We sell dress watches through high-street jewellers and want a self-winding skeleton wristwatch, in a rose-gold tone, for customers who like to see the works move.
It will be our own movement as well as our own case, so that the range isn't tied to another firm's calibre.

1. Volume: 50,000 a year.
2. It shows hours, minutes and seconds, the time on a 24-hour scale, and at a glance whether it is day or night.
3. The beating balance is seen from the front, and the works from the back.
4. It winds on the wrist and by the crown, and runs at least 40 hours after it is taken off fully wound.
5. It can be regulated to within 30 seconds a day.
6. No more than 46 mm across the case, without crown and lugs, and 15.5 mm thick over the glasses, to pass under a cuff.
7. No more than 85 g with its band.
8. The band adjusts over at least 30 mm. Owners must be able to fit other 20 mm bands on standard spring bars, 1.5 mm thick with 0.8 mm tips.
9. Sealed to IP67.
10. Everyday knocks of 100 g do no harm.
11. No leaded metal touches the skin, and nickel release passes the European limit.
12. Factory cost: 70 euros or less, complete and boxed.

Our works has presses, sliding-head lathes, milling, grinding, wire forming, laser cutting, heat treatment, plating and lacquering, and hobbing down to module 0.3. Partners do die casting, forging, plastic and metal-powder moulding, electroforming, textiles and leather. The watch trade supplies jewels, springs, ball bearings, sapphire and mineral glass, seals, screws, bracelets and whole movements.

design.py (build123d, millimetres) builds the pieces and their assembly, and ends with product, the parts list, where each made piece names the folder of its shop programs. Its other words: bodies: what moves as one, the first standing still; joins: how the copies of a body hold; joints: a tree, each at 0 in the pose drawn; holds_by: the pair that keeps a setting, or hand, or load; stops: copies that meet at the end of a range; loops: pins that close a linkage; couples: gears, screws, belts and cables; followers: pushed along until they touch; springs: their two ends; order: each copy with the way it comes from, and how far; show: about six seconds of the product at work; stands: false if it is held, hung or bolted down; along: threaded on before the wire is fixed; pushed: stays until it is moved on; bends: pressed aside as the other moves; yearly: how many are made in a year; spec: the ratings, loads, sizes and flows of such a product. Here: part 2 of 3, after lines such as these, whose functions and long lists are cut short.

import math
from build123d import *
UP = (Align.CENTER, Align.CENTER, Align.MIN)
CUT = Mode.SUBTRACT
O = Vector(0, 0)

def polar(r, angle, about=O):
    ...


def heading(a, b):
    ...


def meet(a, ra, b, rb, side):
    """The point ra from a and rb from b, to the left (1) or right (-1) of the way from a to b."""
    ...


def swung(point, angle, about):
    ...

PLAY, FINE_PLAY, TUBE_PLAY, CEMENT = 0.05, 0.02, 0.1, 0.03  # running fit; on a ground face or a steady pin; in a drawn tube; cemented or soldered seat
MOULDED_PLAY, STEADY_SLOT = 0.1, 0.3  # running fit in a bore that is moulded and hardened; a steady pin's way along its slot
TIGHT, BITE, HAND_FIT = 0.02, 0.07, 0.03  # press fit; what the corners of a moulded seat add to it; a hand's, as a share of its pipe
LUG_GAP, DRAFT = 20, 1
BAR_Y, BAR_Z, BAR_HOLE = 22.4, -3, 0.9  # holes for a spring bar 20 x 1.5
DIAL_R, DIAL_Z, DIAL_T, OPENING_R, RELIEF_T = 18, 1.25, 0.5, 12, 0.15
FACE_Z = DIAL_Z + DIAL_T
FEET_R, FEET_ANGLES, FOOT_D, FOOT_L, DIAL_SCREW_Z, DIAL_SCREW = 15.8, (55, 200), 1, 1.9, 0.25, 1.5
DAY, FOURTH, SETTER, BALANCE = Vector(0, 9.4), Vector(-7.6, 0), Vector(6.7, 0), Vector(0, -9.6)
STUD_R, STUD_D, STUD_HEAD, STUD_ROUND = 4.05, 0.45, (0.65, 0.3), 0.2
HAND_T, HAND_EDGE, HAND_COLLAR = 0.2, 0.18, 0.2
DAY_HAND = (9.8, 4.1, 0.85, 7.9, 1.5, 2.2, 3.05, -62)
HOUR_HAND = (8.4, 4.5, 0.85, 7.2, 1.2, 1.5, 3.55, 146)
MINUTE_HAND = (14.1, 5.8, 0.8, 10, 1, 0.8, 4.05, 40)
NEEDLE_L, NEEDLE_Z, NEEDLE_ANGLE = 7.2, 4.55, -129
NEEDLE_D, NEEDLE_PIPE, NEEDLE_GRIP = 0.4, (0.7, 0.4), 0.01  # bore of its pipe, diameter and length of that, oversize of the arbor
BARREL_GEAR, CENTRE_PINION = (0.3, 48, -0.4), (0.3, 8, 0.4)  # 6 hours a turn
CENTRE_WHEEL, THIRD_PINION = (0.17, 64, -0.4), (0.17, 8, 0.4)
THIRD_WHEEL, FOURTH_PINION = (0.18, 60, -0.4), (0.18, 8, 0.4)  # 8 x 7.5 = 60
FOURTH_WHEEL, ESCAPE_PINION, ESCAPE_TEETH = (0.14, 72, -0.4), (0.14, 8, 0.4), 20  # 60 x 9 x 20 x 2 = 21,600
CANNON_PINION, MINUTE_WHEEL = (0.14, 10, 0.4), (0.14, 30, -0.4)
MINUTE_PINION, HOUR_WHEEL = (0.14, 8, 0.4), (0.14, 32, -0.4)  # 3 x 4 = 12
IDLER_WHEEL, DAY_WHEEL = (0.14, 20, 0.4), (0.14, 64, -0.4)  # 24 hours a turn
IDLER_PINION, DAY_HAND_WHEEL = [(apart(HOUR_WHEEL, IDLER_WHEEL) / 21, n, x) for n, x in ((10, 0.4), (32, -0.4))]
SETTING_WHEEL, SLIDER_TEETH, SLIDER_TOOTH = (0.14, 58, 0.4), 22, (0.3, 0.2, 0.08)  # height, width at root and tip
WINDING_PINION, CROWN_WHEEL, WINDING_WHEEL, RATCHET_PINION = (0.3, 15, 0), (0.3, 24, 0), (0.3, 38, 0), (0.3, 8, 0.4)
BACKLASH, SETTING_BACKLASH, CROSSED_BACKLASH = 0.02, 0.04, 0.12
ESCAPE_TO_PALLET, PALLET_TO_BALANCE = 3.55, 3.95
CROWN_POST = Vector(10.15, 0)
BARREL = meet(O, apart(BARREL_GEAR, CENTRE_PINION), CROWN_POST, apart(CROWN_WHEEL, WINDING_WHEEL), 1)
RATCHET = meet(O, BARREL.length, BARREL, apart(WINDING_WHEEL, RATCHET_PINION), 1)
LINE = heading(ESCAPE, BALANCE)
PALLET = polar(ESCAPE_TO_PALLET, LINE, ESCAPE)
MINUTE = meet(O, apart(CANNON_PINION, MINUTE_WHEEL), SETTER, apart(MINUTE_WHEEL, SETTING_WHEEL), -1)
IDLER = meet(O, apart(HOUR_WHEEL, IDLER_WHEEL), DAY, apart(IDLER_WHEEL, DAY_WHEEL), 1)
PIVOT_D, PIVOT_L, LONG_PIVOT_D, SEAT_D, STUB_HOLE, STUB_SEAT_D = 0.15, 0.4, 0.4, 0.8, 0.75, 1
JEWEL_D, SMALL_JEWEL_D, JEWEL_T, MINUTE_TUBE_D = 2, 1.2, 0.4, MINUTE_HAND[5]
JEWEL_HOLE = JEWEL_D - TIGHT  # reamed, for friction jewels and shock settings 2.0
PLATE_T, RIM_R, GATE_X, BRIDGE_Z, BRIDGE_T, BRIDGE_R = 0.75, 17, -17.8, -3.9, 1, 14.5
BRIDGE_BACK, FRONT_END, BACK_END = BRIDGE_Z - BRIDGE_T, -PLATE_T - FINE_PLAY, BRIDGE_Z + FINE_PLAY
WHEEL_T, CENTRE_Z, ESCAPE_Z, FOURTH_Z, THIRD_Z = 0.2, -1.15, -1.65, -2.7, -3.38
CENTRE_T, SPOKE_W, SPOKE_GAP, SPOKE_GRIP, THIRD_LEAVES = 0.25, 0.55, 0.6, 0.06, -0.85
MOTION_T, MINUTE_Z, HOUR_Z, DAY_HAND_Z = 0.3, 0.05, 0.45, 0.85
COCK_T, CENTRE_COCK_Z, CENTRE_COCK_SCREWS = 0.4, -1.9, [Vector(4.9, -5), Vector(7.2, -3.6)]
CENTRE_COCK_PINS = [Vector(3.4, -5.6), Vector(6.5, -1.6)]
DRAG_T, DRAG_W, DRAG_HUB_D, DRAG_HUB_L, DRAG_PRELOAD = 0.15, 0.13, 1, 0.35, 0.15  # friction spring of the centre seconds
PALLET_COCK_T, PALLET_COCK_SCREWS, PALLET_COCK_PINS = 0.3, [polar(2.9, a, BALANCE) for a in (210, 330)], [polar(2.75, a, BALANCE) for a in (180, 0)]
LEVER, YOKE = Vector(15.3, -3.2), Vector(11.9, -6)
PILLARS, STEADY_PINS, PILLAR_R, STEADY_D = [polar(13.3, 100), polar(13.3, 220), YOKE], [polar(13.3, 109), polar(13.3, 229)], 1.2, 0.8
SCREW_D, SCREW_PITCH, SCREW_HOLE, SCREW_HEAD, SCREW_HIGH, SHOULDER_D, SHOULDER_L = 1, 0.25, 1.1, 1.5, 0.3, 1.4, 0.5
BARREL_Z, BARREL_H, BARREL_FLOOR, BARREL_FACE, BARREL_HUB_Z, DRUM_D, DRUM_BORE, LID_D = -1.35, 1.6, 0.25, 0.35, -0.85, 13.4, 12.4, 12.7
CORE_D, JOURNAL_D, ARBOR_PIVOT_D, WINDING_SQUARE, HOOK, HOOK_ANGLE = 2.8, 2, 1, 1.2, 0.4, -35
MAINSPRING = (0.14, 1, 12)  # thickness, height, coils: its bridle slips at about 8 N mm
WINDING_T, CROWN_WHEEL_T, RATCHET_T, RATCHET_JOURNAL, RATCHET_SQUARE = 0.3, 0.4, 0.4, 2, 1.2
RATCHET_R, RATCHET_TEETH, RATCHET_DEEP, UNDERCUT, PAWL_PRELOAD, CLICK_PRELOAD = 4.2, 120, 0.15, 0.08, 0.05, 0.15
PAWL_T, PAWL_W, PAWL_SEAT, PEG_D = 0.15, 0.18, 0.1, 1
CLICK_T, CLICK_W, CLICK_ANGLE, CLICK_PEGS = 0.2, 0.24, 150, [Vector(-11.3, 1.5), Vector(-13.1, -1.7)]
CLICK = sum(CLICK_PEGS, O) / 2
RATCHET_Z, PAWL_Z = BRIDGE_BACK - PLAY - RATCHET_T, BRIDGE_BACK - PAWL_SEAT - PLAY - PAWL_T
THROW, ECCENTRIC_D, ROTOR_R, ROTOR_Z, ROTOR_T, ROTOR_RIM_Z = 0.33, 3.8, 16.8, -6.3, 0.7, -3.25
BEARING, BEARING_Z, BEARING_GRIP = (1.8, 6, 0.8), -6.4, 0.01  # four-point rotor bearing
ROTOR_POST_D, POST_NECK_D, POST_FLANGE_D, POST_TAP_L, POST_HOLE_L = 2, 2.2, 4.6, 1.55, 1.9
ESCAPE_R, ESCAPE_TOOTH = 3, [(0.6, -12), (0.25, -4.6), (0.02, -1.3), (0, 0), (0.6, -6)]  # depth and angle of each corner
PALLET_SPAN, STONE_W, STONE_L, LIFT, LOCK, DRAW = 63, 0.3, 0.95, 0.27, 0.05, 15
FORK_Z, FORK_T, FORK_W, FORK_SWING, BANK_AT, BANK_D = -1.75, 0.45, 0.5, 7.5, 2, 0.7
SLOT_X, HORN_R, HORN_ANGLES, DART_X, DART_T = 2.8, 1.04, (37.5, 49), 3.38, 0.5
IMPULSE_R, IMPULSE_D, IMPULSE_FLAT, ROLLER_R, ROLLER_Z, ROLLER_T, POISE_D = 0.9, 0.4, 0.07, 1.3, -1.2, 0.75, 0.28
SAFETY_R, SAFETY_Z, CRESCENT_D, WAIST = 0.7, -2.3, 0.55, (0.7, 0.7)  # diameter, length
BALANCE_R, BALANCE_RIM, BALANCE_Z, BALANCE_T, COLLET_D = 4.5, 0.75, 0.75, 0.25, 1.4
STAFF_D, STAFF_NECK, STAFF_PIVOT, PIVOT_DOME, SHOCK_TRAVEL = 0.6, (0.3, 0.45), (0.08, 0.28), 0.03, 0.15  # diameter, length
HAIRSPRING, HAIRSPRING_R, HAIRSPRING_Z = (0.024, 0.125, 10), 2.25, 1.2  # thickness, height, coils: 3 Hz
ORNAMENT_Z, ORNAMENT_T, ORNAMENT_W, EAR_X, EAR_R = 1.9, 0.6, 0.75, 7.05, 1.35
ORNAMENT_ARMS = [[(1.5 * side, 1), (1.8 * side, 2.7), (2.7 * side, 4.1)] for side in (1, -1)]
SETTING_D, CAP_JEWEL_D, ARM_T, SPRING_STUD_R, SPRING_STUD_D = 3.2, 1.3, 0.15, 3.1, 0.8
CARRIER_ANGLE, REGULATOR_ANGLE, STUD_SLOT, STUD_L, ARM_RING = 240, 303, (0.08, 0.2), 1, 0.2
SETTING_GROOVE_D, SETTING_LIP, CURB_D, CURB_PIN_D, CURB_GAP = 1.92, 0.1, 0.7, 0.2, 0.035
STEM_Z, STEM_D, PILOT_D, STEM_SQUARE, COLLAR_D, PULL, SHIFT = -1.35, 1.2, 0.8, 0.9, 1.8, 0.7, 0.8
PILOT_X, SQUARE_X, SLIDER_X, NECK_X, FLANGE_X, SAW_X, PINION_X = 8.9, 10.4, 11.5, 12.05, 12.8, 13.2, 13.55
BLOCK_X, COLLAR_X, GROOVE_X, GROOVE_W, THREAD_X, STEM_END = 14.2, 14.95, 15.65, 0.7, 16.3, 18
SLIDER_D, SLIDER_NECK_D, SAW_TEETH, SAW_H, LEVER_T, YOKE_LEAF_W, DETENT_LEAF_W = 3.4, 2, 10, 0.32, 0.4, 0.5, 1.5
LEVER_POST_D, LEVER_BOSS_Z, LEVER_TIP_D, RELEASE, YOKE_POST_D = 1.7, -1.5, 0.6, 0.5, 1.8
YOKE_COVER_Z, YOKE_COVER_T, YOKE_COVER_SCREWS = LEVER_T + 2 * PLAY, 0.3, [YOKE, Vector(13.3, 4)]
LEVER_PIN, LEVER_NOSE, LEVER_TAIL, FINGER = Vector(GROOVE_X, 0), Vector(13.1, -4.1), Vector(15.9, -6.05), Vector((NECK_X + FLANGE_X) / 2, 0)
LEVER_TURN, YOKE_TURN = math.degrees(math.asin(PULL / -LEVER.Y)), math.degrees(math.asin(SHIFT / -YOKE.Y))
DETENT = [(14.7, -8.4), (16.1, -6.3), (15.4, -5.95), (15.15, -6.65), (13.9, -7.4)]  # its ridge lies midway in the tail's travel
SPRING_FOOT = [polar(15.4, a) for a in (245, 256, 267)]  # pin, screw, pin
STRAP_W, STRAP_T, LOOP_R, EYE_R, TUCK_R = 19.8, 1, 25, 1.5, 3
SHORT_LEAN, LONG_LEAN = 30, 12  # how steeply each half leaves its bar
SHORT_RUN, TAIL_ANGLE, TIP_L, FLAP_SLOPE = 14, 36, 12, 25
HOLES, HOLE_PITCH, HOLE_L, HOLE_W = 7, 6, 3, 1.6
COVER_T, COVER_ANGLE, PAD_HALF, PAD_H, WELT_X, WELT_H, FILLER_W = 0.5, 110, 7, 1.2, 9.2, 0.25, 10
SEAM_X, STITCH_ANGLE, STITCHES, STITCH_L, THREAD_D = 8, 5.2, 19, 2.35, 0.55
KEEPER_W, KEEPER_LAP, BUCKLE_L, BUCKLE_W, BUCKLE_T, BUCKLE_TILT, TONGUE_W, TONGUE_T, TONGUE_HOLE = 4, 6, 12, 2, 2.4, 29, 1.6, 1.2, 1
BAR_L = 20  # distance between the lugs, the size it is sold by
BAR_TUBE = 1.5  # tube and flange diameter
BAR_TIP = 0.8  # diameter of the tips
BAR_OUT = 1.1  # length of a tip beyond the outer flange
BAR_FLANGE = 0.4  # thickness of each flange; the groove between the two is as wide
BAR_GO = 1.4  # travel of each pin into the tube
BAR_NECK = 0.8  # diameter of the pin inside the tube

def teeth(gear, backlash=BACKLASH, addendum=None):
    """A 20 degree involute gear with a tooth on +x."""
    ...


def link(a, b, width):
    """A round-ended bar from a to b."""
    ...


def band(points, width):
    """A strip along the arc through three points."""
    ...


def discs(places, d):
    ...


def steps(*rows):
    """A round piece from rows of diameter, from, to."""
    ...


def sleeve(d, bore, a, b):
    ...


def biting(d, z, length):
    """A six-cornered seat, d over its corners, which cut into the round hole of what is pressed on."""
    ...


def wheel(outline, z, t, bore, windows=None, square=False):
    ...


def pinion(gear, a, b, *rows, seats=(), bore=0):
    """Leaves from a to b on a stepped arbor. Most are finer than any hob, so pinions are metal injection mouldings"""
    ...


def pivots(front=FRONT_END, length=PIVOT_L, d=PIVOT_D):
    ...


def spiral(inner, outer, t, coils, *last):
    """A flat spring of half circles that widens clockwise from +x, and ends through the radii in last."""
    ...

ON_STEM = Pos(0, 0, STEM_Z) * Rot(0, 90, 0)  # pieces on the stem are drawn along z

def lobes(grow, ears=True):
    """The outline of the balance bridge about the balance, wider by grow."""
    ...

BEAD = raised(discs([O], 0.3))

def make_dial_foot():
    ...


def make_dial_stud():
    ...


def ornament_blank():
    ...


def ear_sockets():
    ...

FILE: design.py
def make_balance_bridge(reamed=True):
    with BuildPart() as bridge:
        add(ornament_blank())
        add(ear_sockets(), mode=CUT)
        if reamed:
            add(steps((JEWEL_HOLE, 0, ORNAMENT_T)), mode=CUT)
        with BuildSketch(Plane.XZ), Locations((SCREW_HEAD / 2 + 0.12, ORNAMENT_T)):  # a raised collar round each screw
            Polygon((-0.09, 0), (0.09, 0), (0, RELIEF_T), align=None)
        collar = revolve(axis=Axis.Z, mode=Mode.PRIVATE)
        with Locations((-EAR_X, 0), (EAR_X, 0)):
            add(collar)
        frame = lobes(-0.22).face().outer_wire()  # chasing along the frame, the bar and the arms and round the setting, as beads
        beads = [frame @ (k / 96) for k in range(96)] + [(side * (2.3 + 0.45 * k), 0) for side in (1, -1) for k in range(9)]
        beads += [Edge.make_three_point_arc(*arm) @ (k / 8) for arm in ORNAMENT_ARMS for k in range(2, 7)]
        with Locations((0, 0, ORNAMENT_T)), Locations(*beads, *[polar(SETTING_D / 2 + 0.25, 15 * k + 7.5) for k in range(24)]):
            add(BEAD)
    return bridge.part


# ---- Barrel and self-winding
BARREL_BACK = BARREL_Z - BARREL_H
CORE = (BARREL_BACK + BARREL_FLOOR + FINE_PLAY, BARREL_Z - BARREL_FLOOR - FINE_PLAY)
WINDING_Z, HOOK_Z = BACK_END, sum(CORE) / 2 - HOOK / 2
ARBOR_JOURNALS = [(JOURNAL_D - FINE_PLAY, WINDING_Z + WINDING_T, CORE[0]), (JOURNAL_D - FINE_PLAY, CORE[1], FRONT_END),
                  (ARBOR_PIVOT_D - FINE_PLAY, BRIDGE_BACK + 0.1, WINDING_Z), (ARBOR_PIVOT_D - FINE_PLAY, FRONT_END, -0.1)]


def make_barrel():
    with BuildPart() as barrel:
        with BuildSketch(Plane.XY.offset(BARREL_Z)):
            add(teeth(BARREL_GEAR))
        extrude(amount=-BARREL_FACE)
        add(steps((DRUM_D, BARREL_BACK, BARREL_Z), (CORE_D, BARREL_Z, BARREL_HUB_Z)))
        add(steps((LID_D, BARREL_BACK, BARREL_BACK + BARREL_FLOOR), (DRUM_BORE, BARREL_BACK, BARREL_Z - BARREL_FLOOR), (JOURNAL_D, BARREL_BACK, BARREL_HUB_Z)), mode=CUT)
    return barrel.part


def make_barrel_lid():
    return sleeve(LID_D + 2 * TIGHT, JOURNAL_D, BARREL_BACK, BARREL_BACK + BARREL_FLOOR)


def hook(play=0):
    with BuildPart() as lug:
        with Locations(Rot(0, 0, HOOK_ANGLE) * Pos(CORE_D / 2, 0, HOOK_Z - play / 2)):
            Box(0.3 + play, HOOK + play, HOOK + play, align=UP)
    return lug.part


def make_barrel_arbor():
    with BuildPart() as arbor:
        add(steps((CORE_D, *CORE), *ARBOR_JOURNALS))
        with Locations((0, 0, WINDING_Z)):
            Box(WINDING_SQUARE, WINDING_SQUARE, WINDING_T, align=UP)
        add(hook())
    return arbor.part


def make_mainspring():  # its eye is on the arbor's hook; the last half turn is the bridle, which slips on the drum at full wind
    t, height, coils = MAINSPRING
    with BuildPart() as spring:
        with BuildSketch(Plane.XY.offset((sum(CORE) - height) / 2)):
            add(spiral((CORE_D + t) / 2, (DRUM_BORE - t) / 2, t, coils, (DRUM_BORE - t) / 2))
        extrude(amount=height, dir=(0, 0, 1))
        add(hook(CEMENT), mode=CUT)
    return spring.part


def make_winding_wheel():
    return wheel(teeth(WINDING_WHEEL, 0.04), WINDING_Z, WINDING_T, WINDING_SQUARE + PLAY, (1.6, 4.5, 5, 0.9), square=True)


def make_crown_wheel():
    return wheel(teeth(CROWN_WHEEL, CROSSED_BACKLASH), BRIDGE_Z + PLAY, CROWN_WHEEL_T, SHOULDER_D + PLAY)


RATCHET_SHANK = (RATCHET_JOURNAL - FINE_PLAY, RATCHET_Z + RATCHET_T, WINDING_Z)


def make_ratchet_pinion():  # gears the self-winding down, so that the rotor's weight can turn the full spring
    with BuildPart() as piece:
        add(pinion(RATCHET_PINION, WINDING_Z, WINDING_Z + WINDING_T, RATCHET_SHANK))
        with Locations((0, 0, RATCHET_Z)):
            Box(RATCHET_SQUARE, RATCHET_SQUARE, RATCHET_T, align=UP)
    return piece.part


RATCHET_PITCH = 360 / RATCHET_TEETH


def make_ratchet_wheel():  # driven clockwise
    tooth = ((RATCHET_R, -0.15), (RATCHET_R, 0), (RATCHET_R - RATCHET_DEEP, -UNDERCUT))
    saw = Polygon(*[polar(r, RATCHET_PITCH * (k + f)) for k in range(RATCHET_TEETH) for r, f in tooth], align=None)
    return wheel(saw, RATCHET_Z, RATCHET_T, RATCHET_SQUARE + PLAY, (1.4, 3.3, 5, 0.7), square=True)


def claw(angle, root, width, preload):
    """A leaf from root, with a tooth that presses into the ratchet wheel's gap at that angle."""
    a, r = RATCHET_PITCH * round(angle / RATCHET_PITCH), RATCHET_R - preload
    corners = [(-RATCHET_DEEP, -UNDERCUT), (0.1, UNDERCUT), (0.3, -0.6), (0.3, 1.6), (0.02, 0.85)]
    with BuildSketch() as leaf:
        Polygon(*[polar(r + out, a + f * RATCHET_PITCH, RATCHET) for out, f in corners], align=None)
        add(link(root, polar(r + 0.22, a + RATCHET_PITCH / 2, RATCHET), width))
    return leaf.sketch


ECCENTRIC = polar(THROW, heading(RATCHET, O))  # at its farthest, where the claws press least; at its nearest they are spread 0.3 more


def make_pawl_lever():  # the eccentric works one pushing and one pulling claw: four teeth for a turn of the rotor, either way
    toward, spread = heading(ECCENTRIC, RATCHET), math.degrees(math.asin(RATCHET_R / (RATCHET.length + THROW)))
    with BuildPart() as lever:
        with BuildSketch(Plane.XY.offset(PAWL_Z)):
            add(discs([ECCENTRIC], ECCENTRIC_D + 0.75))
            for side in (1, -1):
                add(claw(toward + side * (90 + spread), polar(ECCENTRIC_D / 2, toward + side * (spread - 1), ECCENTRIC), PAWL_W, PAWL_PRELOAD))
            add(discs([ECCENTRIC], ECCENTRIC_D + PLAY), mode=CUT)
        extrude(amount=PAWL_T)
    return lever.part


def make_click():
    with BuildPart() as click:
        with BuildSketch(Plane.XY.offset(BRIDGE_BACK - CLICK_T)):
            add(link(*CLICK_PEGS, 1.9))
            add(claw(CLICK_ANGLE, CLICK_PEGS[0], CLICK_W, CLICK_PRELOAD))
            add(discs(CLICK_PEGS, PEG_D + FINE_PLAY), mode=CUT)
            add(discs([CLICK], SCREW_HOLE), mode=CUT)
        extrude(amount=CLICK_T)
    return click.part


BEARING_FRONT = BEARING_Z + BEARING[2]

def make_rotor():
    with BuildPart() as rotor:
        with BuildSketch(Plane.XY.offset(ROTOR_Z)):
            Circle(ROTOR_R)
            split(bisect_by=Plane.XZ)
        extrude(amount=ROTOR_T)
        with BuildSketch(Plane.XY.offset(ROTOR_Z)):  # the heavy rim runs round the train bridge
            Circle(ROTOR_R)
            Circle(BRIDGE_R + 0.35, mode=CUT)
            split(bisect_by=Plane.XZ)
        extrude(amount=ROTOR_RIM_Z - ROTOR_Z)
        add(steps((BEARING[1] + 1.6, BEARING_Z, PAWL_Z - PLAY)))
        add(Pos(ECCENTRIC) * steps((ECCENTRIC_D, PAWL_Z - PLAY, PAWL_Z + PAWL_T)))
        add(steps((BEARING[1] - BEARING_GRIP, BEARING_Z, BEARING_FRONT), (BEARING[1] - 1, BEARING_Z, BEARING_FRONT + PLAY), (POST_NECK_D + 0.2, BEARING_Z, BRIDGE_BACK)), mode=CUT)
    return rotor.part


POST_END = BEARING_Z + PLAY  # short of the bearing's face, so that the screw clamps the inner ring
POST_STEPS = [(BEARING[0] - FINE_PLAY, POST_END, BEARING_FRONT), (POST_NECK_D, BEARING_FRONT, BRIDGE_BACK - PAWL_SEAT),
              (POST_FLANGE_D, BRIDGE_BACK - PAWL_SEAT, BRIDGE_BACK), (ROTOR_POST_D + 2 * TIGHT, BRIDGE_BACK, BRIDGE_Z)]

def make_rotor_post():  # its flange stops it on the bridge, and carries the pawl lever
    with BuildPart() as post:
        add(steps(*POST_STEPS))
        add(steps((SCREW_D, POST_END, POST_END + POST_TAP_L), (SCREW_D - SCREW_PITCH, POST_END, POST_END + POST_HOLE_L), (NEEDLE_D + PLAY, POST_END, BRIDGE_Z)), mode=CUT)
    return post.part


BALL_CIRCLE = (BEARING[0] + BEARING[1]) / 2 + 0.5


def make_bearing_inner():
    return sleeve(BALL_CIRCLE, BEARING[0], BEARING_Z, BEARING_FRONT)


def make_bearing_outer():
    return sleeve(BEARING[1], BALL_CIRCLE + FINE_PLAY, BEARING_Z, BEARING_FRONT)


# ---- Going train
def make_centre_pinion():  # runs on the minute tube, and drives the centre wheel by two dogs
    with BuildPart() as piece:
        add(pinion(CENTRE_PINION, CENTRE_COCK_Z + FINE_PLAY, CENTRE_Z))
        with Locations((0, 0, CENTRE_Z)):
            Box(1.85, SPOKE_GAP - CEMENT, FRONT_END - CENTRE_Z, align=UP)
        Cylinder((MINUTE_TUBE_D + PLAY) / 2, 20, mode=CUT)
    return piece.part


def make_centre_wheel():  # two sprung spokes grip the minute tube: they carry the hands, and slip at about 1 N mm when these are set
    rim = 4.6
    with BuildPart() as piece:
        with BuildSketch(Plane.XY.offset(CENTRE_Z)):
            add(teeth(CENTRE_WHEEL))
            Circle(rim, mode=CUT)
            Rectangle(2 * rim + 0.2, SPOKE_GAP + 2 * SPOKE_W)
            Circle(MINUTE_TUBE_D / 2 + SPOKE_W + 0.05)
            SlotOverall(2 * rim, SPOKE_GAP, mode=CUT)
            Circle((MINUTE_TUBE_D - SPOKE_GRIP) / 2, mode=CUT)
        extrude(amount=CENTRE_T)
    return piece.part


INDICATOR_Z = FACE_Z + 0.15
THIRD_PIVOTS, FORK_PIVOTS = pivots(-FINE_PLAY), pivots(PALLET_COCK_T - JEWEL_T - FINE_PLAY)
FOURTH_PIVOTS = pivots(length=INDICATOR_Z + MOTION_T - FRONT_END, d=LONG_PIVOT_D)  # the front one carries the indicator


def make_third_pinion():
    return pinion(THIRD_PINION, -1.5, THIRD_LEAVES, (1.1, THIRD_Z + WHEEL_T, THIRD_LEAVES), (SEAT_D, BACK_END, -FINE_PLAY), *THIRD_PIVOTS, seats=[(SEAT_D + BITE, THIRD_Z, WHEEL_T)])


def make_third_wheel():
    return wheel(teeth(THIRD_WHEEL), THIRD_Z, WHEEL_T, SEAT_D - TIGHT, (1.1, 4.6, 4, 0.5))


def make_fourth_pinion():
    return pinion(FOURTH_PINION, -3.6, FOURTH_Z, (SEAT_D, BACK_END, FRONT_END), *FOURTH_PIVOTS, seats=[(SEAT_D + BITE, FOURTH_Z, WHEEL_T)])


def make_fourth_wheel():
    return wheel(teeth(FOURTH_WHEEL), FOURTH_Z, WHEEL_T, SEAT_D - TIGHT, (1.1, 4.3, 4, 0.5))


def make_escape_pinion():
    return pinion(ESCAPE_PINION, -3, ESCAPE_Z, (SEAT_D, BACK_END, FRONT_END), *pivots(), seats=[(SEAT_D + BITE, ESCAPE_Z, WHEEL_T)])


def make_escape_wheel():
    outline = Polygon(*[polar(ESCAPE_R - deep, 360 * k / ESCAPE_TEETH + a) for k in range(ESCAPE_TEETH) for deep, a in ESCAPE_TOOTH], align=None)
    return wheel(outline, ESCAPE_Z, WHEEL_T, SEAT_D - TIGHT, (0.9, 2, 4, 0.35))


TUBE_BACK, TUBE_LEAD_IN = CENTRE_COCK_Z - COCK_T, 0.06
SECONDS_ARBOR = [(NEEDLE_D + NEEDLE_GRIP, TUBE_BACK - FINE_PLAY, NEEDLE_Z + HAND_T), (NEEDLE_D + NEEDLE_GRIP, BACK_END - PIVOT_L, BACK_END)]


def make_seconds_pinion():
    return pinion(FOURTH_PINION, BACK_END, TUBE_BACK - DRAG_HUB_L, (DRAG_HUB_D, TUBE_BACK - DRAG_HUB_L, TUBE_BACK - FINE_PLAY), *SECONDS_ARBOR)


def make_seconds_spring():  # drags on the seconds pinion's hub, which carries no load, so that the hand doesn't flutter
    pin, screw = CENTRE_COCK_PINS[1], CENTRE_COCK_SCREWS[1]
    touch = polar(DRAG_HUB_D / 2 + DRAG_W / 2 - DRAG_PRELOAD, heading(O, pin) - 87)
    with BuildPart() as spring:
        with BuildSketch(Plane.XY.offset(TUBE_BACK - DRAG_T)):
            add(link(pin, screw, 1.6))
            add(link(pin, touch + (touch - pin) / 12, DRAG_W))
            add(discs([pin], STEADY_D + FINE_PLAY), mode=CUT)
            add(discs([screw], SCREW_D + FINE_PLAY), mode=CUT)
        extrude(amount=DRAG_T)
    return spring.part


def make_minute_tube():  # too thin to mould with the cannon pinion, so drawn tube, ground and brazed into it
    with BuildPart() as tube:
        add(sleeve(MINUTE_TUBE_D, NEEDLE_D + TUBE_PLAY, TUBE_BACK, MINUTE_HAND[6] + HAND_T))
        chamfer(edges().group_by(Axis.Z)[0].sort_by(SortBy.RADIUS)[-1], TUBE_LEAD_IN)  # spreads the centre wheel's spokes
    return tube.part


def jewel(pivot, d=JEWEL_D):  # those of the train bridge are pushed in until their arbors have the right end play
    return sleeve(d, pivot + FINE_PLAY, 0, JEWEL_T)


# ---- Escapement and balance
def stone_outline(side):
    """Locking corner, let-off corner and far end of the entry (-1) or exit (1) stone, about the pallet arbor."""
    hub, angle, half = Vector(-ESCAPE_TO_PALLET, 0), side * PALLET_SPAN / 2, math.degrees(STONE_W / ESCAPE_R) / 2
    lock, let_off = polar(ESCAPE_R + LIFT / 2 - LOCK, angle - half, hub), polar(ESCAPE_R - LIFT / 2 - LOCK, angle + half, hub)
    lean = angle + DRAW - side * (FORK_SWING - 1)  # the draw is reckoned with the fork on its banking
    return [let_off, lock, polar(STONE_L - LIFT, lean, lock), polar(STONE_L, lean, let_off)]


def stone_end(side):
    return sum(stone_outline(side)[2:], O) / 2


def stone(side):
    with BuildPart() as piece:
        with BuildSketch(Plane.XY.offset(FORK_Z)):
            Polygon(*stone_outline(side), align=None)
        extrude(amount=FORK_T)
    return piece.part


def make_pallet_fork():
    # With the fork on its banking, the horn is an arc about the balance just outside the impulse pin's path.
    corner, tip = [polar(-HORN_R, FORK_SWING + a, polar(PALLET_TO_BALANCE, FORK_SWING)) for a in HORN_ANGLES]
    with BuildPart() as fork:
        with BuildSketch(Plane.XY.offset(FORK_Z)):
            for side in (1, -1):
                add(link(O, stone_end(side), 0.6))
                add(discs([stone_end(side)], 1.2))
            with BuildLine():
                Polyline((0, 0), (0, -FORK_W / 2), (SLOT_X - 0.45, -FORK_W / 2), (SLOT_X, -0.55), (tip.X - 0.1, -0.55), tip)
                RadiusArc(tip, corner, HORN_R)
                Polyline(corner, (SLOT_X, corner.Y), (SLOT_X, 0))
                mirror(about=Plane.XZ)
            make_face()
            add(discs([(-ESCAPE_TO_PALLET, 0)], 2 * ESCAPE_R + 0.8), mode=CUT)
            add(discs([-PALLET.rotate(Axis.Z, -LINE)], 11.2), mode=CUT)  # lifts out past the centre wheel
            for side in (1, -1):
                Polygon(*stone_outline(side), align=None, mode=CUT)
        extrude(amount=FORK_T)
        with BuildSketch(Plane.XY.offset(FORK_Z)):  # the dart keeps the fork on its banking until the roller's crescent comes round
            Polygon((SLOT_X - 0.5, -0.2), (SLOT_X + 0.2, -0.2), (DART_X, 0), (SLOT_X + 0.2, 0.2), (SLOT_X - 0.5, 0.2), align=None)
        extrude(amount=-DART_T)
        add(steps((SEAT_D, BACK_END, FORK_PIVOTS[0][1]), *FORK_PIVOTS))
    return fork.part


SETTING_Z = ORNAMENT_Z - 2 * ARM_T - SETTING_LIP  # inner end of the front shock setting
SETTING_L, CAP_DEPTH = ORNAMENT_Z + ORNAMENT_T - SETTING_Z, 0.6
BACK_SETTING_Z, COLLET_FRONT = BRIDGE_BACK + SETTING_L - 0.1, SETTING_Z - SHOCK_TRAVEL  # the back one is pushed in until the end play is right
STAFF_ENDS = [(COLLET_FRONT, 1), (BACK_SETTING_Z + SHOCK_TRAVEL, -1)]  # shoulder, and the way that its pivot points
STAFF_PIVOTS = [(STAFF_PIVOT[0], *sorted(z + way * (STAFF_NECK[1] + k * STAFF_PIVOT[1]) for k in (0, 1))) for z, way in STAFF_ENDS]


def make_balance_staff(waist=WAIST[0]):  # with its double roller; it rides on its domed tips, and only in a knock do neck or shoulder meet the setting
    with BuildPart() as staff:
        add(steps((2 * SAFETY_R, SAFETY_Z, ROLLER_Z - WAIST[1]), (waist, SAFETY_Z, ROLLER_Z)))
        add(Pos(-SAFETY_R - PLAY, 0) * steps((CRESCENT_D, SAFETY_Z, ROLLER_Z)), mode=CUT)
        add(steps((2 * ROLLER_R, ROLLER_Z, ROLLER_Z + ROLLER_T), (0.9, ROLLER_Z, BALANCE_Z), (STAFF_D, STAFF_ENDS[0][0], STAFF_ENDS[1][0])))
        add(steps(*[(STAFF_NECK[0], z, z + way * STAFF_NECK[1]) for z, way in STAFF_ENDS], *STAFF_PIVOTS))
        fillet([edges().sort_by(Axis.Z)[k] for k in (0, -1)], PIVOT_DOME)
        add(Pos(-IMPULSE_R, 0) * make_impulse_pin(CEMENT, ROLLER_Z), mode=CUT)
        add(Pos(IMPULSE_R, 0) * steps((POISE_D, ROLLER_Z, ROLLER_Z + ROLLER_T)), mode=CUT)  # poises pin and crescent
    return staff.part


def make_impulse_pin(play=0, end=FORK_Z + 0.15):  # its flat passes the horns
    with BuildPart() as pin:
        add(steps((IMPULSE_D + play, end, ROLLER_Z + ROLLER_T)))
        split(bisect_by=Plane.YZ.offset(-IMPULSE_FLAT - play / 2))
    return pin.part


def make_balance():  # once on its staff it is poised, and paired with a hairspring of the matching strength
    return wheel(Circle(BALANCE_R), BALANCE_Z, BALANCE_T, STAFF_D - TIGHT, (0.9, BALANCE_R - BALANCE_RIM, 3, 0.55))


def make_collet():
    return sleeve(COLLET_D, STAFF_D - TIGHT, BALANCE_Z + BALANCE_T, COLLET_FRONT)


def make_hairspring():  # its last turn sweeps out to the studs, so that the coils breathe clear of them; the regulator trims the rate by 1 % either way
    t, height, coils = HAIRSPRING
    with BuildPart() as spring:
        with BuildSketch(Plane.XY.offset(HAIRSPRING_Z)):
            add(spiral((COLLET_D + t) / 2 - 0.01, HAIRSPRING_R, t, coils, SPRING_STUD_R, SPRING_STUD_R))
        extrude(amount=height, dir=(0, 0, 1))
    return spring.part


def spring_arm(width, hole):
    """Its slit ring snaps over the shock setting's lip into the groove, and stays where it is turned."""
    with BuildPart() as arm:
        with BuildSketch():
            Circle(SETTING_GROOVE_D / 2 - TIGHT + ARM_RING)
            with Locations((2.4, 0)):
                RectangleRounded(3, width, 0.4)
            Circle(SETTING_GROOVE_D / 2 - TIGHT, mode=CUT)
            add(link(O, (-JEWEL_D, 0), 0.3), mode=CUT)
            add(discs([(SPRING_STUD_R, 0)], hole), mode=CUT)
        extrude(amount=ARM_T)
    return arm.part


def make_stud_carrier():
    return spring_arm(1.5, SPRING_STUD_D - BITE - TIGHT)


def make_regulator():  # shut in between the balance bridge and the stud carrier
    return spring_arm(1.2, CURB_D - TIGHT)


def make_spring_stud():  # the hairspring is cemented in its slot
    with BuildPart() as stud:
        add(biting(SPRING_STUD_D, HAIRSPRING_Z, STUD_L))
        with Locations((0, 0, HAIRSPRING_Z)):
            Box(STUD_SLOT[0], 1, STUD_SLOT[1], align=UP, mode=CUT)
    return stud.part


def make_curb_pins():  # the hairspring has half its thickness of play between them
    with BuildPart() as curb:
        add(steps((CURB_D, SETTING_Z, HAIRSPRING_Z + STUD_L)))
        with Locations((0, 0, HAIRSPRING_Z - PLAY)), GridLocations(CURB_PIN_D + CURB_GAP, 0, 2, 1):
            Cylinder(CURB_PIN_D / 2, STUD_L / 2, align=UP)
    return curb.part


def make_shock_setting():
    with BuildPart() as setting:
        add(steps((JEWEL_D, 0, SETTING_LIP), (SETTING_GROOVE_D, 0, SETTING_L), (JEWEL_D, SETTING_LIP + 2 * ARM_T, SETTING_L), (SETTING_D, SETTING_L, SETTING_L + 0.25)))
        add(steps((STAFF_NECK[0] + 0.1, 0, STAFF_NECK[1]), (STAFF_PIVOT[0] + FINE_PLAY, 0, 1), (CAP_JEWEL_D, CAP_DEPTH, 2), (2.3, SETTING_L + 0.15, 2)), mode=CUT)
    return setting.part


def make_cap_jewel():
    with BuildPart() as jewel:
        add(steps((CAP_JEWEL_D, CAP_DEPTH, SETTING_L + 0.25)))
        fillet(edges().sort_by(Axis.Z)[-1], 0.1)
    return jewel.part


# ---- Keyless works
def make_stem():
    with BuildPart() as stem:
        add(steps((PILOT_D, PILOT_X, SQUARE_X), (STEM_D, SQUARE_X, STEM_END), (COLLAR_D, COLLAR_X, THREAD_X)))
        add(sleeve(2 * COLLAR_D, STEM_SQUARE, GROOVE_X - GROOVE_W / 2, GROOVE_X + GROOVE_W / 2), mode=CUT)
        with BuildSketch(Plane.XY.offset(SQUARE_X)):
            Circle(STEM_D)
            Rectangle(STEM_SQUARE, STEM_SQUARE, mode=CUT)
        extrude(amount=PINION_X - SQUARE_X, mode=CUT)
    return stem.part


def saw_teeth():
    """Face teeth that drive clockwise and ride over their mates anticlockwise."""
    with BuildPart() as tooth:
        for angle, height in ((0, SAW_H), (360 / SAW_TEETH - 2, 0.02)):
            with BuildSketch(Plane.XZ.rotated((0, 0, angle))):
                Polygon((0.85, 0), (1.65, 0), (1.65, height), (0.85, height), align=None)
        loft()
    return [tooth.part.rotate(Axis.Z, 360 * k / SAW_TEETH) for k in range(SAW_TEETH)]


def make_sliding_pinion():  # its face teeth work across the setting wheel's
    high, root, tip = SLIDER_TOOTH
    with BuildPart() as tooth:
        with BuildSketch(Plane.YZ.offset(1.2)):
            Polygon((-tip / 2, 0), (tip / 2, 0), (root / 2, high), (-root / 2, high), align=None)
        extrude(amount=SLIDER_D / 2 - 1.21)
    with BuildPart() as slider:
        add(steps((2.6, SLIDER_X, NECK_X), (SLIDER_D, SLIDER_X + high, NECK_X), (SLIDER_NECK_D, NECK_X, FLANGE_X), (SLIDER_D, FLANGE_X, SAW_X)))
        with Locations((0, 0, SLIDER_X)), PolarLocations(0, SLIDER_TEETH):
            add(tooth.part)
        add([Pos(0, 0, SAW_X) * tooth for tooth in saw_teeth()])
        Box(STEM_SQUARE + PLAY, STEM_SQUARE + PLAY, 2 * STEM_END, mode=CUT)
    return slider.part


def make_winding_pinion():
    with BuildPart() as piece:
        add(wheel(teeth(WINDING_PINION, CROSSED_BACKLASH), PINION_X, BLOCK_X - PLAY - PINION_X, STEM_D + MOULDED_PLAY))
        add([Pos(0, 0, PINION_X) * Rot(180, 0, 0) * tooth for tooth in saw_teeth()])
    return piece.part


def make_setting_lever(tapped=True):
    """To free the stem, the screw in its post is slackened two turns from the back and pushed; nose and tail are deep enough to stay engaged."""
    with BuildPart() as lever:
        with BuildSketch(Plane.XY.offset(PLAY)):
            add(discs([LEVER], 2.3))
            for tip, width in ((LEVER_PIN, 1.3), (LEVER_NOSE, LEVER_TIP_D), (LEVER_TAIL, LEVER_TIP_D)):
                add(link(LEVER, tip, width))
        extrude(amount=LEVER_T)
        for place, d, end in ((LEVER_PIN, GROOVE_W - PLAY, STEM_Z + STEM_SQUARE / 2 + PLAY), (LEVER, LEVER_POST_D, LEVER_BOSS_Z - PLAY),
                              (LEVER_NOSE, LEVER_TIP_D, PLAY - RELEASE), (LEVER_TAIL, LEVER_TIP_D, PLAY - RELEASE)):
            add(Pos(place) * steps((d, end, PLAY)))
        if tapped:
            add(Pos(LEVER) * steps((SCREW_D, LEVER_BOSS_Z - PLAY, PLAY + LEVER_T)), mode=CUT)
    return lever.part

def make_yoke():
    low, high = [p - Vector(0.32, 0) for p in (LEVER_NOSE, swung(swung(LEVER_NOSE, -LEVER_TURN, LEVER), -YOKE_TURN, YOKE))]
    with BuildPart() as yoke:
        with BuildSketch(Plane.XY.offset(PLAY)):
            add(discs([YOKE], YOKE_POST_D + 0.9))
            add(link(YOKE, FINGER, 0.5))
            Polygon(YOKE, low * 2 - high, high * 1.6 - low * 0.6, (YOKE + FINGER * 2) / 3, align=None)  # the ramp that the lever climbs
            add(discs([YOKE], YOKE_POST_D + PLAY), mode=CUT)
        extrude(amount=LEVER_T)
        add(Pos(FINGER) * steps((FLANGE_X - NECK_X - PLAY, STEM_Z + SLIDER_NECK_D / 2 + PLAY, PLAY + LEVER_T)))  # reaches the floor of the slider's groove
    return yoke.part


def make_yoke_cover():  # keeps the yoke's finger in its groove, and both leaves of the spring at their work
    finger = Vector(YOKE.X, 0)
    with BuildPart() as cover:
        with BuildSketch(Plane.XY.offset(YOKE_COVER_Z)):
            add(discs(YOKE_COVER_SCREWS, 2.2))
            for ends in ((YOKE, finger), (finger, YOKE_COVER_SCREWS[1]), (YOKE, (13.6, -8.3))):
                add(link(*ends, 1.2))
            add(band([(9.5, -3.8), (10, -5.7), (11.3, -6.4)], 0.7))
            add(discs(YOKE_COVER_SCREWS, SCREW_HOLE), mode=CUT)
        extrude(amount=YOKE_COVER_T)
    return cover.part

def make_setting_spring():  # the slim leaf returns the yoke; the stout one is the detent that the lever's tail snaps over
    knee = Vector(9.7, -9)
    with BuildPart() as spring:
        with BuildSketch():
            add(band(SPRING_FOOT, 2.6))
            add(band([(-0.8, -14.4), (5.4, -13.1), knee], YOKE_LEAF_W))
            add(band([knee, (10.2, -6), (11.85, -3.2)], YOKE_LEAF_W))
            add(band([(-0.3, -15.8), (8.6, -13.1), (14.2, -7.9)], DETENT_LEAF_W))
            Polygon(*DETENT, align=None)
            add(discs([SPRING_FOOT[1]], SCREW_HOLE), mode=CUT)
            add(discs(SPRING_FOOT[::2], STEADY_D + CEMENT), mode=CUT)
        extrude(amount=LEVER_T)
    return spring.part


# ---- Motion works
def make_setting_wheel():
    return wheel(teeth(SETTING_WHEEL, SETTING_BACKLASH), MINUTE_Z, LEVER_T, SHOULDER_D + PLAY, (2.1, 2.95, 3, 1.2))


def make_cannon_pinion():  # its hub stands on the centre jewel, and the hour wheel on its face
    return pinion(CANNON_PINION, -PLAY, HOUR_Z, (1.4, JEWEL_T - PLATE_T, -PLAY), bore=MINUTE_TUBE_D + CEMENT)


def make_minute_wheel():
    return wheel(teeth(MINUTE_WHEEL), MINUTE_Z, MOTION_T, SEAT_D - TIGHT)


STUB, IDLER_STUB = [(STUB_HOLE - FINE_PLAY, -PLATE_T, z) for z in (MINUTE_Z, HOUR_Z)]
DAY_PIVOT_D = STUB_HOLE - PLAY


def make_minute_pinion():
    return pinion(MINUTE_PINION, MINUTE_Z + MOTION_T, DAY_HAND_Z - PLAY, (SEAT_D, MINUTE_Z, HOUR_Z), STUB, seats=[(SEAT_D + BITE, MINUTE_Z, MOTION_T)])


def make_hour_wheel():
    return wheel(teeth(HOUR_WHEEL), HOUR_Z, MOTION_T, HOUR_HAND[5] + CEMENT)


def make_hour_pipe():
    return sleeve(HOUR_HAND[5], MINUTE_TUBE_D + PLAY, HOUR_Z, HOUR_HAND[6] + HAND_T)


def make_idler_wheel():
    return wheel(teeth(IDLER_WHEEL), HOUR_Z, MOTION_T, STUB_SEAT_D - TIGHT)


def make_idler_pinion():
    return pinion(IDLER_PINION, HOUR_Z + MOTION_T, DIAL_Z - PLAY, (STUB_SEAT_D, HOUR_Z, DAY_HAND_Z), IDLER_STUB, seats=[(STUB_SEAT_D + BITE, HOUR_Z, MOTION_T)])


def make_day_hand_wheel():
    return wheel(teeth(DAY_HAND_WHEEL), DAY_HAND_Z, MOTION_T, DAY_HAND[5] + CEMENT)


def make_day_hand_pipe():
    return sleeve(DAY_HAND[5], HOUR_HAND[5] + PLAY, HOUR_Z + MOTION_T, DAY_HAND[6] + HAND_T)


def make_dial_washer():  # curved foil: it presses the pipes square onto their seats, so that the hands can't tilt
    r, foil, rise = DAY_HAND[4], 0.04, 0.2
    with BuildPart() as washer:
        with BuildSketch(Plane.XZ):
            add(band([(-r - 0.1, rise), (0, foil / 2), (r + 0.1, rise)], foil))
        extrude(amount=r, both=True)
        add(sleeve(2 * r, DAY_HAND[5] + TUBE_PLAY, -1, 1), mode=Mode.INTERSECT)
    return washer.part


def make_day_wheel():
    return wheel(teeth(DAY_WHEEL), HOUR_Z, MOTION_T, STUB_SEAT_D + CEMENT)


def make_day_arbor():
    with BuildPart() as arbor:
        add(steps((DAY_PIVOT_D, PLAY - PLATE_T, FACE_Z + STUD_ROUND), (STUB_SEAT_D, PLAY, FACE_Z - MOTION_T - PLAY)))
        fillet(edges().sort_by(Axis.Z)[-1], STUD_ROUND)
    return arbor.part


def screw(length, high=SCREW_HIGH, head=SCREW_HEAD, shoulder=0):
    with BuildPart() as piece:
        add(steps((head, 0, high), (SCREW_D, -shoulder - length, 0)))
        chamfer(edges().sort_by(Axis.Z)[-1], 0.08)
        if shoulder:
            add(steps((SHOULDER_D, -shoulder, 0)))
        with Locations((0, 0, 0.4 * high)):
            Box(head, 0.25, high, align=UP, mode=CUT)
    return piece.part


def make_dial_screw():  # headless; its tip bears on the dial's foot
    with BuildPart() as piece:
        add(steps((SCREW_D, 0, DIAL_SCREW)))
        with Locations((0, 0, DIAL_SCREW - 0.25)):
            Box(SCREW_D, 0.2, 0.25, align=UP, mode=CUT)
    return piece.part


# ---- Strap: each half is folded double round its bars, cemented and sewn to its end. It is drawn in side view round the centre of its loop, with its width along z
def loop_centre(lean):
    return polar(LOOP_R - EYE_R, -90 - lean, (BAR_Y, BAR_Z))


def on_loop(lean, turn=0):
    return Rot(0, 0, turn) * Plane.YZ.location * Pos(loop_centre(lean)) * Rot(0, 0, -lean)


def run(rows):
    return sum(r[0] * math.radians(abs(r[1])) if isinstance(r, tuple) else r for r in rows)


LAYER = STRAP_T + PLAY
SHORT_CENTRE, LONG_CENTRE = loop_centre(SHORT_LEAN), loop_centre(LONG_LEAN)
BUCKLE_BAR = SHORT_CENTRE + Vector(-SHORT_RUN, EYE_R - LOOP_R)
TUCK = meet(Vector(0, LOOP_R - EYE_R), EYE_R + TUCK_R, O, LOOP_R - LAYER - TUCK_R, 1)
EYE_ANGLE = 270 + heading(Vector(0, LOOP_R - EYE_R), TUCK)
SLOPE = polar(1, FLAP_SLOPE)
FLAP_SLANT = (2 * EYE_R - LAYER - (EYE_R + TUCK_R) * (1 - SLOPE.X)) / SLOPE.Y
CLOSING = 180 - LONG_LEAN - COVER_ANGLE
CLOSING_R = LOOP_R - (SHORT_CENTRE.Y - LONG_CENTRE.Y - 2 * LAYER) / (1 - math.cos(math.radians(CLOSING)))
LONG_RUN = SHORT_CENTRE.X + LONG_CENTRE.X + (LOOP_R - CLOSING_R) * math.sin(math.radians(CLOSING))
# Paths: a length, or a radius and an angle to the left. Each half runs up its inner ply, round its spring bar, and down its outer ply.
FOLD = [(TUCK_R, EYE_ANGLE - 90 - heading(O, TUCK)), (EYE_R, -EYE_ANGLE)]
SHORT_INNER = [(LOOP_R - LAYER, heading(O, TUCK) + 90 - SHORT_LEAN)]
SHORT_OUTER = [(LOOP_R, SHORT_LEAN - 180), SHORT_RUN]
BUCKLE_FOLD = [(EYE_R, -180 - FLAP_SLOPE), FLAP_SLANT, (TUCK_R, FLAP_SLOPE), SHORT_RUN - (EYE_R + TUCK_R) * SLOPE.Y - FLAP_SLANT * SLOPE.X - 2 * PLAY]
LONG_INNER = [(LOOP_R + LAYER, TAIL_ANGLE), LONG_RUN, (CLOSING_R - LAYER, CLOSING), (LOOP_R - LAYER, heading(O, TUCK) - 90 + COVER_ANGLE)]
LONG_OUTER = [(LOOP_R, -COVER_ANGLE), (CLOSING_R, -CLOSING), LONG_RUN, (LOOP_R + 2 * LAYER, -TAIL_ANGLE)]
SHORT_PATH, LONG_PATH = SHORT_INNER + FOLD + SHORT_OUTER + BUCKLE_FOLD, LONG_INNER + FOLD + LONG_OUTER
KEEPER_R = 1.5 * LAYER + STRAP_T + PLAY
KEEPER_PATH = [(STRAP_W + KEEPER_LAP) / 2, (KEEPER_R, 180), STRAP_W, (KEEPER_R + LAYER / 2, 180), (STRAP_W + KEEPER_LAP) / 2]
FILLER_PATH = [(LOOP_R + STRAP_T, 20 - COVER_ANGLE)]
TONGUE_SLOT = (run(SHORT_PATH[:-4]) - 1.8, run(SHORT_PATH[:-3]) + 1.8)
HOLES_AT = [run(LONG_PATH[:-1]) - SHORT_RUN - TONGUE_HOLE + HOLE_PITCH * (1 - k) for k in range(HOLES)]
TIP = [(-TIP_L / 2, STRAP_W / 2), (TIP_L / 6, STRAP_W / 3), (TIP_L / 2, 0)]


def centre_line(rows):
    with BuildLine() as line:
        place, way = O, Vector(1, 0)
        for row in rows:
            edge = JernArc(place, way, *row) if isinstance(row, tuple) else Line(place, place + way * row)
            place, way = edge @ 1, edge % 1
    return line.wire()


def hung(inner):
    """Where a half's path starts, so that its inner ply ends at the fold."""
    line = centre_line(inner)
    end = Pos(line @ 1) * Rot(0, 0, heading(O, line % 1))
    return Pos(polar(LOOP_R - LAYER, heading(O, TUCK))) * Rot(0, 0, heading(O, TUCK) + 90) * end.inverse()


def strip(line, width, t=STRAP_T):
    with BuildPart() as piece:
        with BuildSketch():
            trace(line.edges(), t)
        extrude(amount=width / 2, both=True)
    return piece.part


def across(line, at):
    """The plane of the leather at a distance along its centre line."""
    way = line % (at / line.length)
    return Plane(line @ (at / line.length), x_dir=way, z_dir=way.rotate(Axis.Z, 90))


def make_short_strap():
    line = centre_line(SHORT_PATH)
    with BuildPart() as strap:
        add(strip(line, STRAP_W))
        add(strip(line.trim(*[at / line.length for at in TONGUE_SLOT]), HOLE_W, STRAP_T + PLAY), mode=CUT)
    return strap.part


def make_long_strap():
    line = centre_line(LONG_PATH)
    with BuildPart() as strap:
        add(strip(line, STRAP_W))
        with BuildSketch(*[across(line, at) for at in HOLES_AT]):
            SlotOverall(HOLE_L, HOLE_W)
        extrude(amount=2 * STRAP_T, both=True, mode=CUT)
        with BuildSketch(across(line, line.length - TIP_L / 2)):
            with BuildLine():
                ThreePointArc(*TIP)
                Polyline(TIP[0], (-TIP_L / 2, STRAP_W), (TIP_L, STRAP_W), (TIP_L, 0))
                mirror(about=Plane.XZ)
            make_face()
        extrude(amount=3 * STRAP_T, both=True, mode=CUT)
    return strap.part


def make_keeper():
    return strip(centre_line(KEEPER_PATH), KEEPER_W)


def make_filler():
    return strip(centre_line(FILLER_PATH), FILLER_W)


COVER_R = LOOP_R + STRAP_T / 2


def padding(grow):
    """The swell of the strap's top and the welt along each edge, round the y axis with their middle on z."""
    sunk = 0.3
    with BuildPart() as pad:
        with BuildSketch(Plane.XY):
            with Locations((COVER_R - sunk, 0)):
                Ellipse(PAD_H + grow + sunk, PAD_HALF + grow)
        revolve(axis=Axis.Y)
        with BuildSketch(Plane.XZ):
            add(band([polar(COVER_R - 1, 90 + k * (COVER_ANGLE / 2 - 5)) for k in (-1, 0, 1)], 2 * (PAD_H + grow + 1.05)))
        extrude(amount=STRAP_W, both=True, mode=Mode.INTERSECT)
        with BuildSketch(Plane.XY):
            add(discs([(COVER_R - sunk, y) for y in (-WELT_X, WELT_X)], 2 * (WELT_H + grow + sunk)))
        revolve(axis=Axis.Y)
    return pad.part


def make_strap_cover():
    with BuildPart() as cover:
        Cylinder(COVER_R + COVER_T, STRAP_W, rotation=(90, 0, 0))
        add(padding(COVER_T))
        add(padding(0), mode=CUT)
        with BuildSketch(Plane.XZ):
            Polygon(O, *[polar(2 * COVER_R, 90 + k * COVER_ANGLE / 2) for k in (-1, 0, 1)], align=None)
            Circle(COVER_R, mode=CUT)
        extrude(amount=STRAP_W / 2, both=True, mode=Mode.INTERSECT)
    return cover.part


def stitch():
    with BuildPart() as thread:
        Cylinder(THREAD_D / 2, STITCH_L)
        fillet(edges().filter_by(GeomType.CIRCLE), 0.2)
    return Rot(80, 0, 0) * thread.part


def make_seam():  # the stitches as they lie on the cover
    with BuildPart() as seam:
        with PolarLocations(COVER_R + COVER_T + 0.1, STITCHES, 90 - STITCH_ANGLE * STITCHES, STITCH_ANGLE * STITCHES):
            add(stitch())
    return seam.part


def end_seam(path, inner, end):
    """The stitches that run on from the cover to the half's end"""
    line, start, pitch = centre_line(path), run([*inner, *FOLD, (LOOP_R, COVER_ANGLE)]) + STITCH_L / 2, STITCH_L - 0.15
    places = [across(line, start + pitch * k).offset(STRAP_T / 2 - 0.1) for k in range(int((end - start) / pitch) + 1)]
    with BuildPart() as seam:
        add([place.location * Rot(-90, 0, 0) * Rot(0, 0, -90) * stitch() for place in places])
    return seam.part


def make_short_seam():
    return end_seam(SHORT_PATH, SHORT_INNER, run(SHORT_PATH[:-4]) - TUCK_R)


def make_long_seam():
    return end_seam(LONG_PATH, LONG_INNER, run(LONG_PATH) - TIP_L + STITCH_L)


def make_buckle():
    with BuildPart() as buckle:
        with BuildSketch():
            RectangleRounded(2 * BUCKLE_L + BUCKLE_W, LUG_GAP + 2 * BUCKLE_W, 3)
            RectangleRounded(2 * BUCKLE_L - BUCKLE_W, LUG_GAP, 1, mode=CUT)
        extrude(amount=BUCKLE_T / 2, both=True)
        with BuildSketch(Plane.XZ):
            add(link(O, (2 * BUCKLE_L, 0), BUCKLE_T + PLAY))
            Circle(BAR_HOLE / 2, mode=CUT)
        extrude(amount=LUG_GAP, both=True, mode=Mode.INTERSECT)
    return buckle.part


def make_tongue():
    knee, tip = Vector(-1.8, -5.3), Vector(BUCKLE_L, BUCKLE_T / 2 + TONGUE_W / 2).rotate(Axis.Z, 180 + BUCKLE_TILT)
    with BuildPart() as tongue:
        with BuildSketch():
            Circle(BAR_TUBE / 2 + 1.05)
            add(link(O, knee, TONGUE_W))
            add(link(knee, tip, TONGUE_W))
            Circle(BAR_TUBE / 2 + PLAY, mode=CUT)
        extrude(amount=TONGUE_T / 2, both=True)
    return tongue.part


def bar_helper(side):
    with BuildPart() as pin:  # from the lug inwards: tip, flange, groove, flange, neck
        for start, length, d in [(-BAR_OUT, BAR_OUT, BAR_TIP), (0, BAR_FLANGE, BAR_TUBE), (BAR_FLANGE, BAR_FLANGE, BAR_NECK), (2 * BAR_FLANGE, BAR_FLANGE, BAR_TUBE), (3 * BAR_FLANGE, BAR_GO + 2.5, BAR_NECK)]:
            with Locations(Location((side * (BAR_L / 2 - start - length / 2), 0, 0), (0, 90, 0))):
                Cylinder(d / 2, length)
        chamfer(pin.edges().filter_by(GeomType.CIRCLE).sort_by(Axis.X)[-1 if side > 0 else 0], 0.15)
    return pin.part


def make_bar_tube():
    end = BAR_L / 2 - 3 * BAR_FLANGE - BAR_GO
    with BuildPart() as tube:
        with Locations(Location((0, 0, 0), (0, 90, 0))):
            Cylinder(BAR_TUBE / 2, 2 * end)
        fillet(tube.edges().filter_by(GeomType.CIRCLE), 0.12)  # the ends are rolled in over the pins
        with Locations(*[Location((s * (end - 2.1), 0, 0), (0, 90, 0)) for s in (-1, 1)]):
            Cylinder(BAR_NECK / 2 + 0.02, 4.2, mode=Mode.SUBTRACT)
    return tube.part


def make_bar_left_pin():
    return bar_helper(-1)


def make_bar_right_pin():
    return bar_helper(1)


# ---- Assembly
WATCH = Pos(0, 0, LONG_CENTRE.X + COVER_R + PAD_H + COVER_T) * Rot(90, 0, 0)


def at(place=O, z=0, angle=0, flip=False):
    return WATCH * Pos(place.X, place.Y, z) * Rot(0, 0, angle) * Rot(180 * flip, 0, 0)


def meshed(gear, place, mate, mate_place, mate_angle):
    """The angle at which a gear's teeth lie in its mate's gaps."""
    line = heading(mate_place, place)
    return line + 180 + 180 / gear[1] - (mate_angle - line) * mate[1] / gear[1]


if __name__ == "__main__":
    stem = WATCH * ON_STEM
    loops = [WATCH * on_loop(SHORT_LEAN), WATCH * on_loop(LONG_LEAN, 180)]
    side = WATCH * Plane.YZ.location
    bars = [WATCH * Pos(0, y, z) for y, z in ((BAR_Y, BAR_Z), (-BAR_Y, BAR_Z), (BUCKLE_BAR.X, BUCKLE_BAR.Y))]
    setting_angle, crown_angle = 180 / SETTING_WHEEL[1], 180 / CROWN_WHEEL[1]
    minute_angle = meshed(MINUTE_WHEEL, MINUTE, SETTING_WHEEL, SETTER, setting_angle)
    idler_angle = meshed(IDLER_WHEEL, IDLER, HOUR_WHEEL, O, 0)
    centre_angle = meshed(CENTRE_PINION, O, BARREL_GEAR, BARREL, heading(BARREL, O))
    winding_angle = meshed(WINDING_WHEEL, BARREL, CROWN_WHEEL, CROWN_POST, crown_angle) % (360 / WINDING_WHEEL[1])
    ratchet_angle = RATCHET_PITCH * round(meshed(RATCHET_PINION, RATCHET, WINDING_WHEEL, BARREL, winding_angle) / RATCHET_PITCH)
    train_jewel, small_jewel, centre_jewel = jewel(PIVOT_D), jewel(PIVOT_D, SMALL_JEWEL_D), jewel(MINUTE_TUBE_D)
    setting, cap_jewel, dial_stud, dial_foot, dial_screw = make_shock_setting(), make_cap_jewel(), make_dial_stud(), make_dial_foot(), make_dial_screw()
    cover, filler, seam, short_seam, long_seam, keeper = make_strap_cover(), make_filler(), make_seam(), make_short_seam(), make_long_seam(), make_keeper()
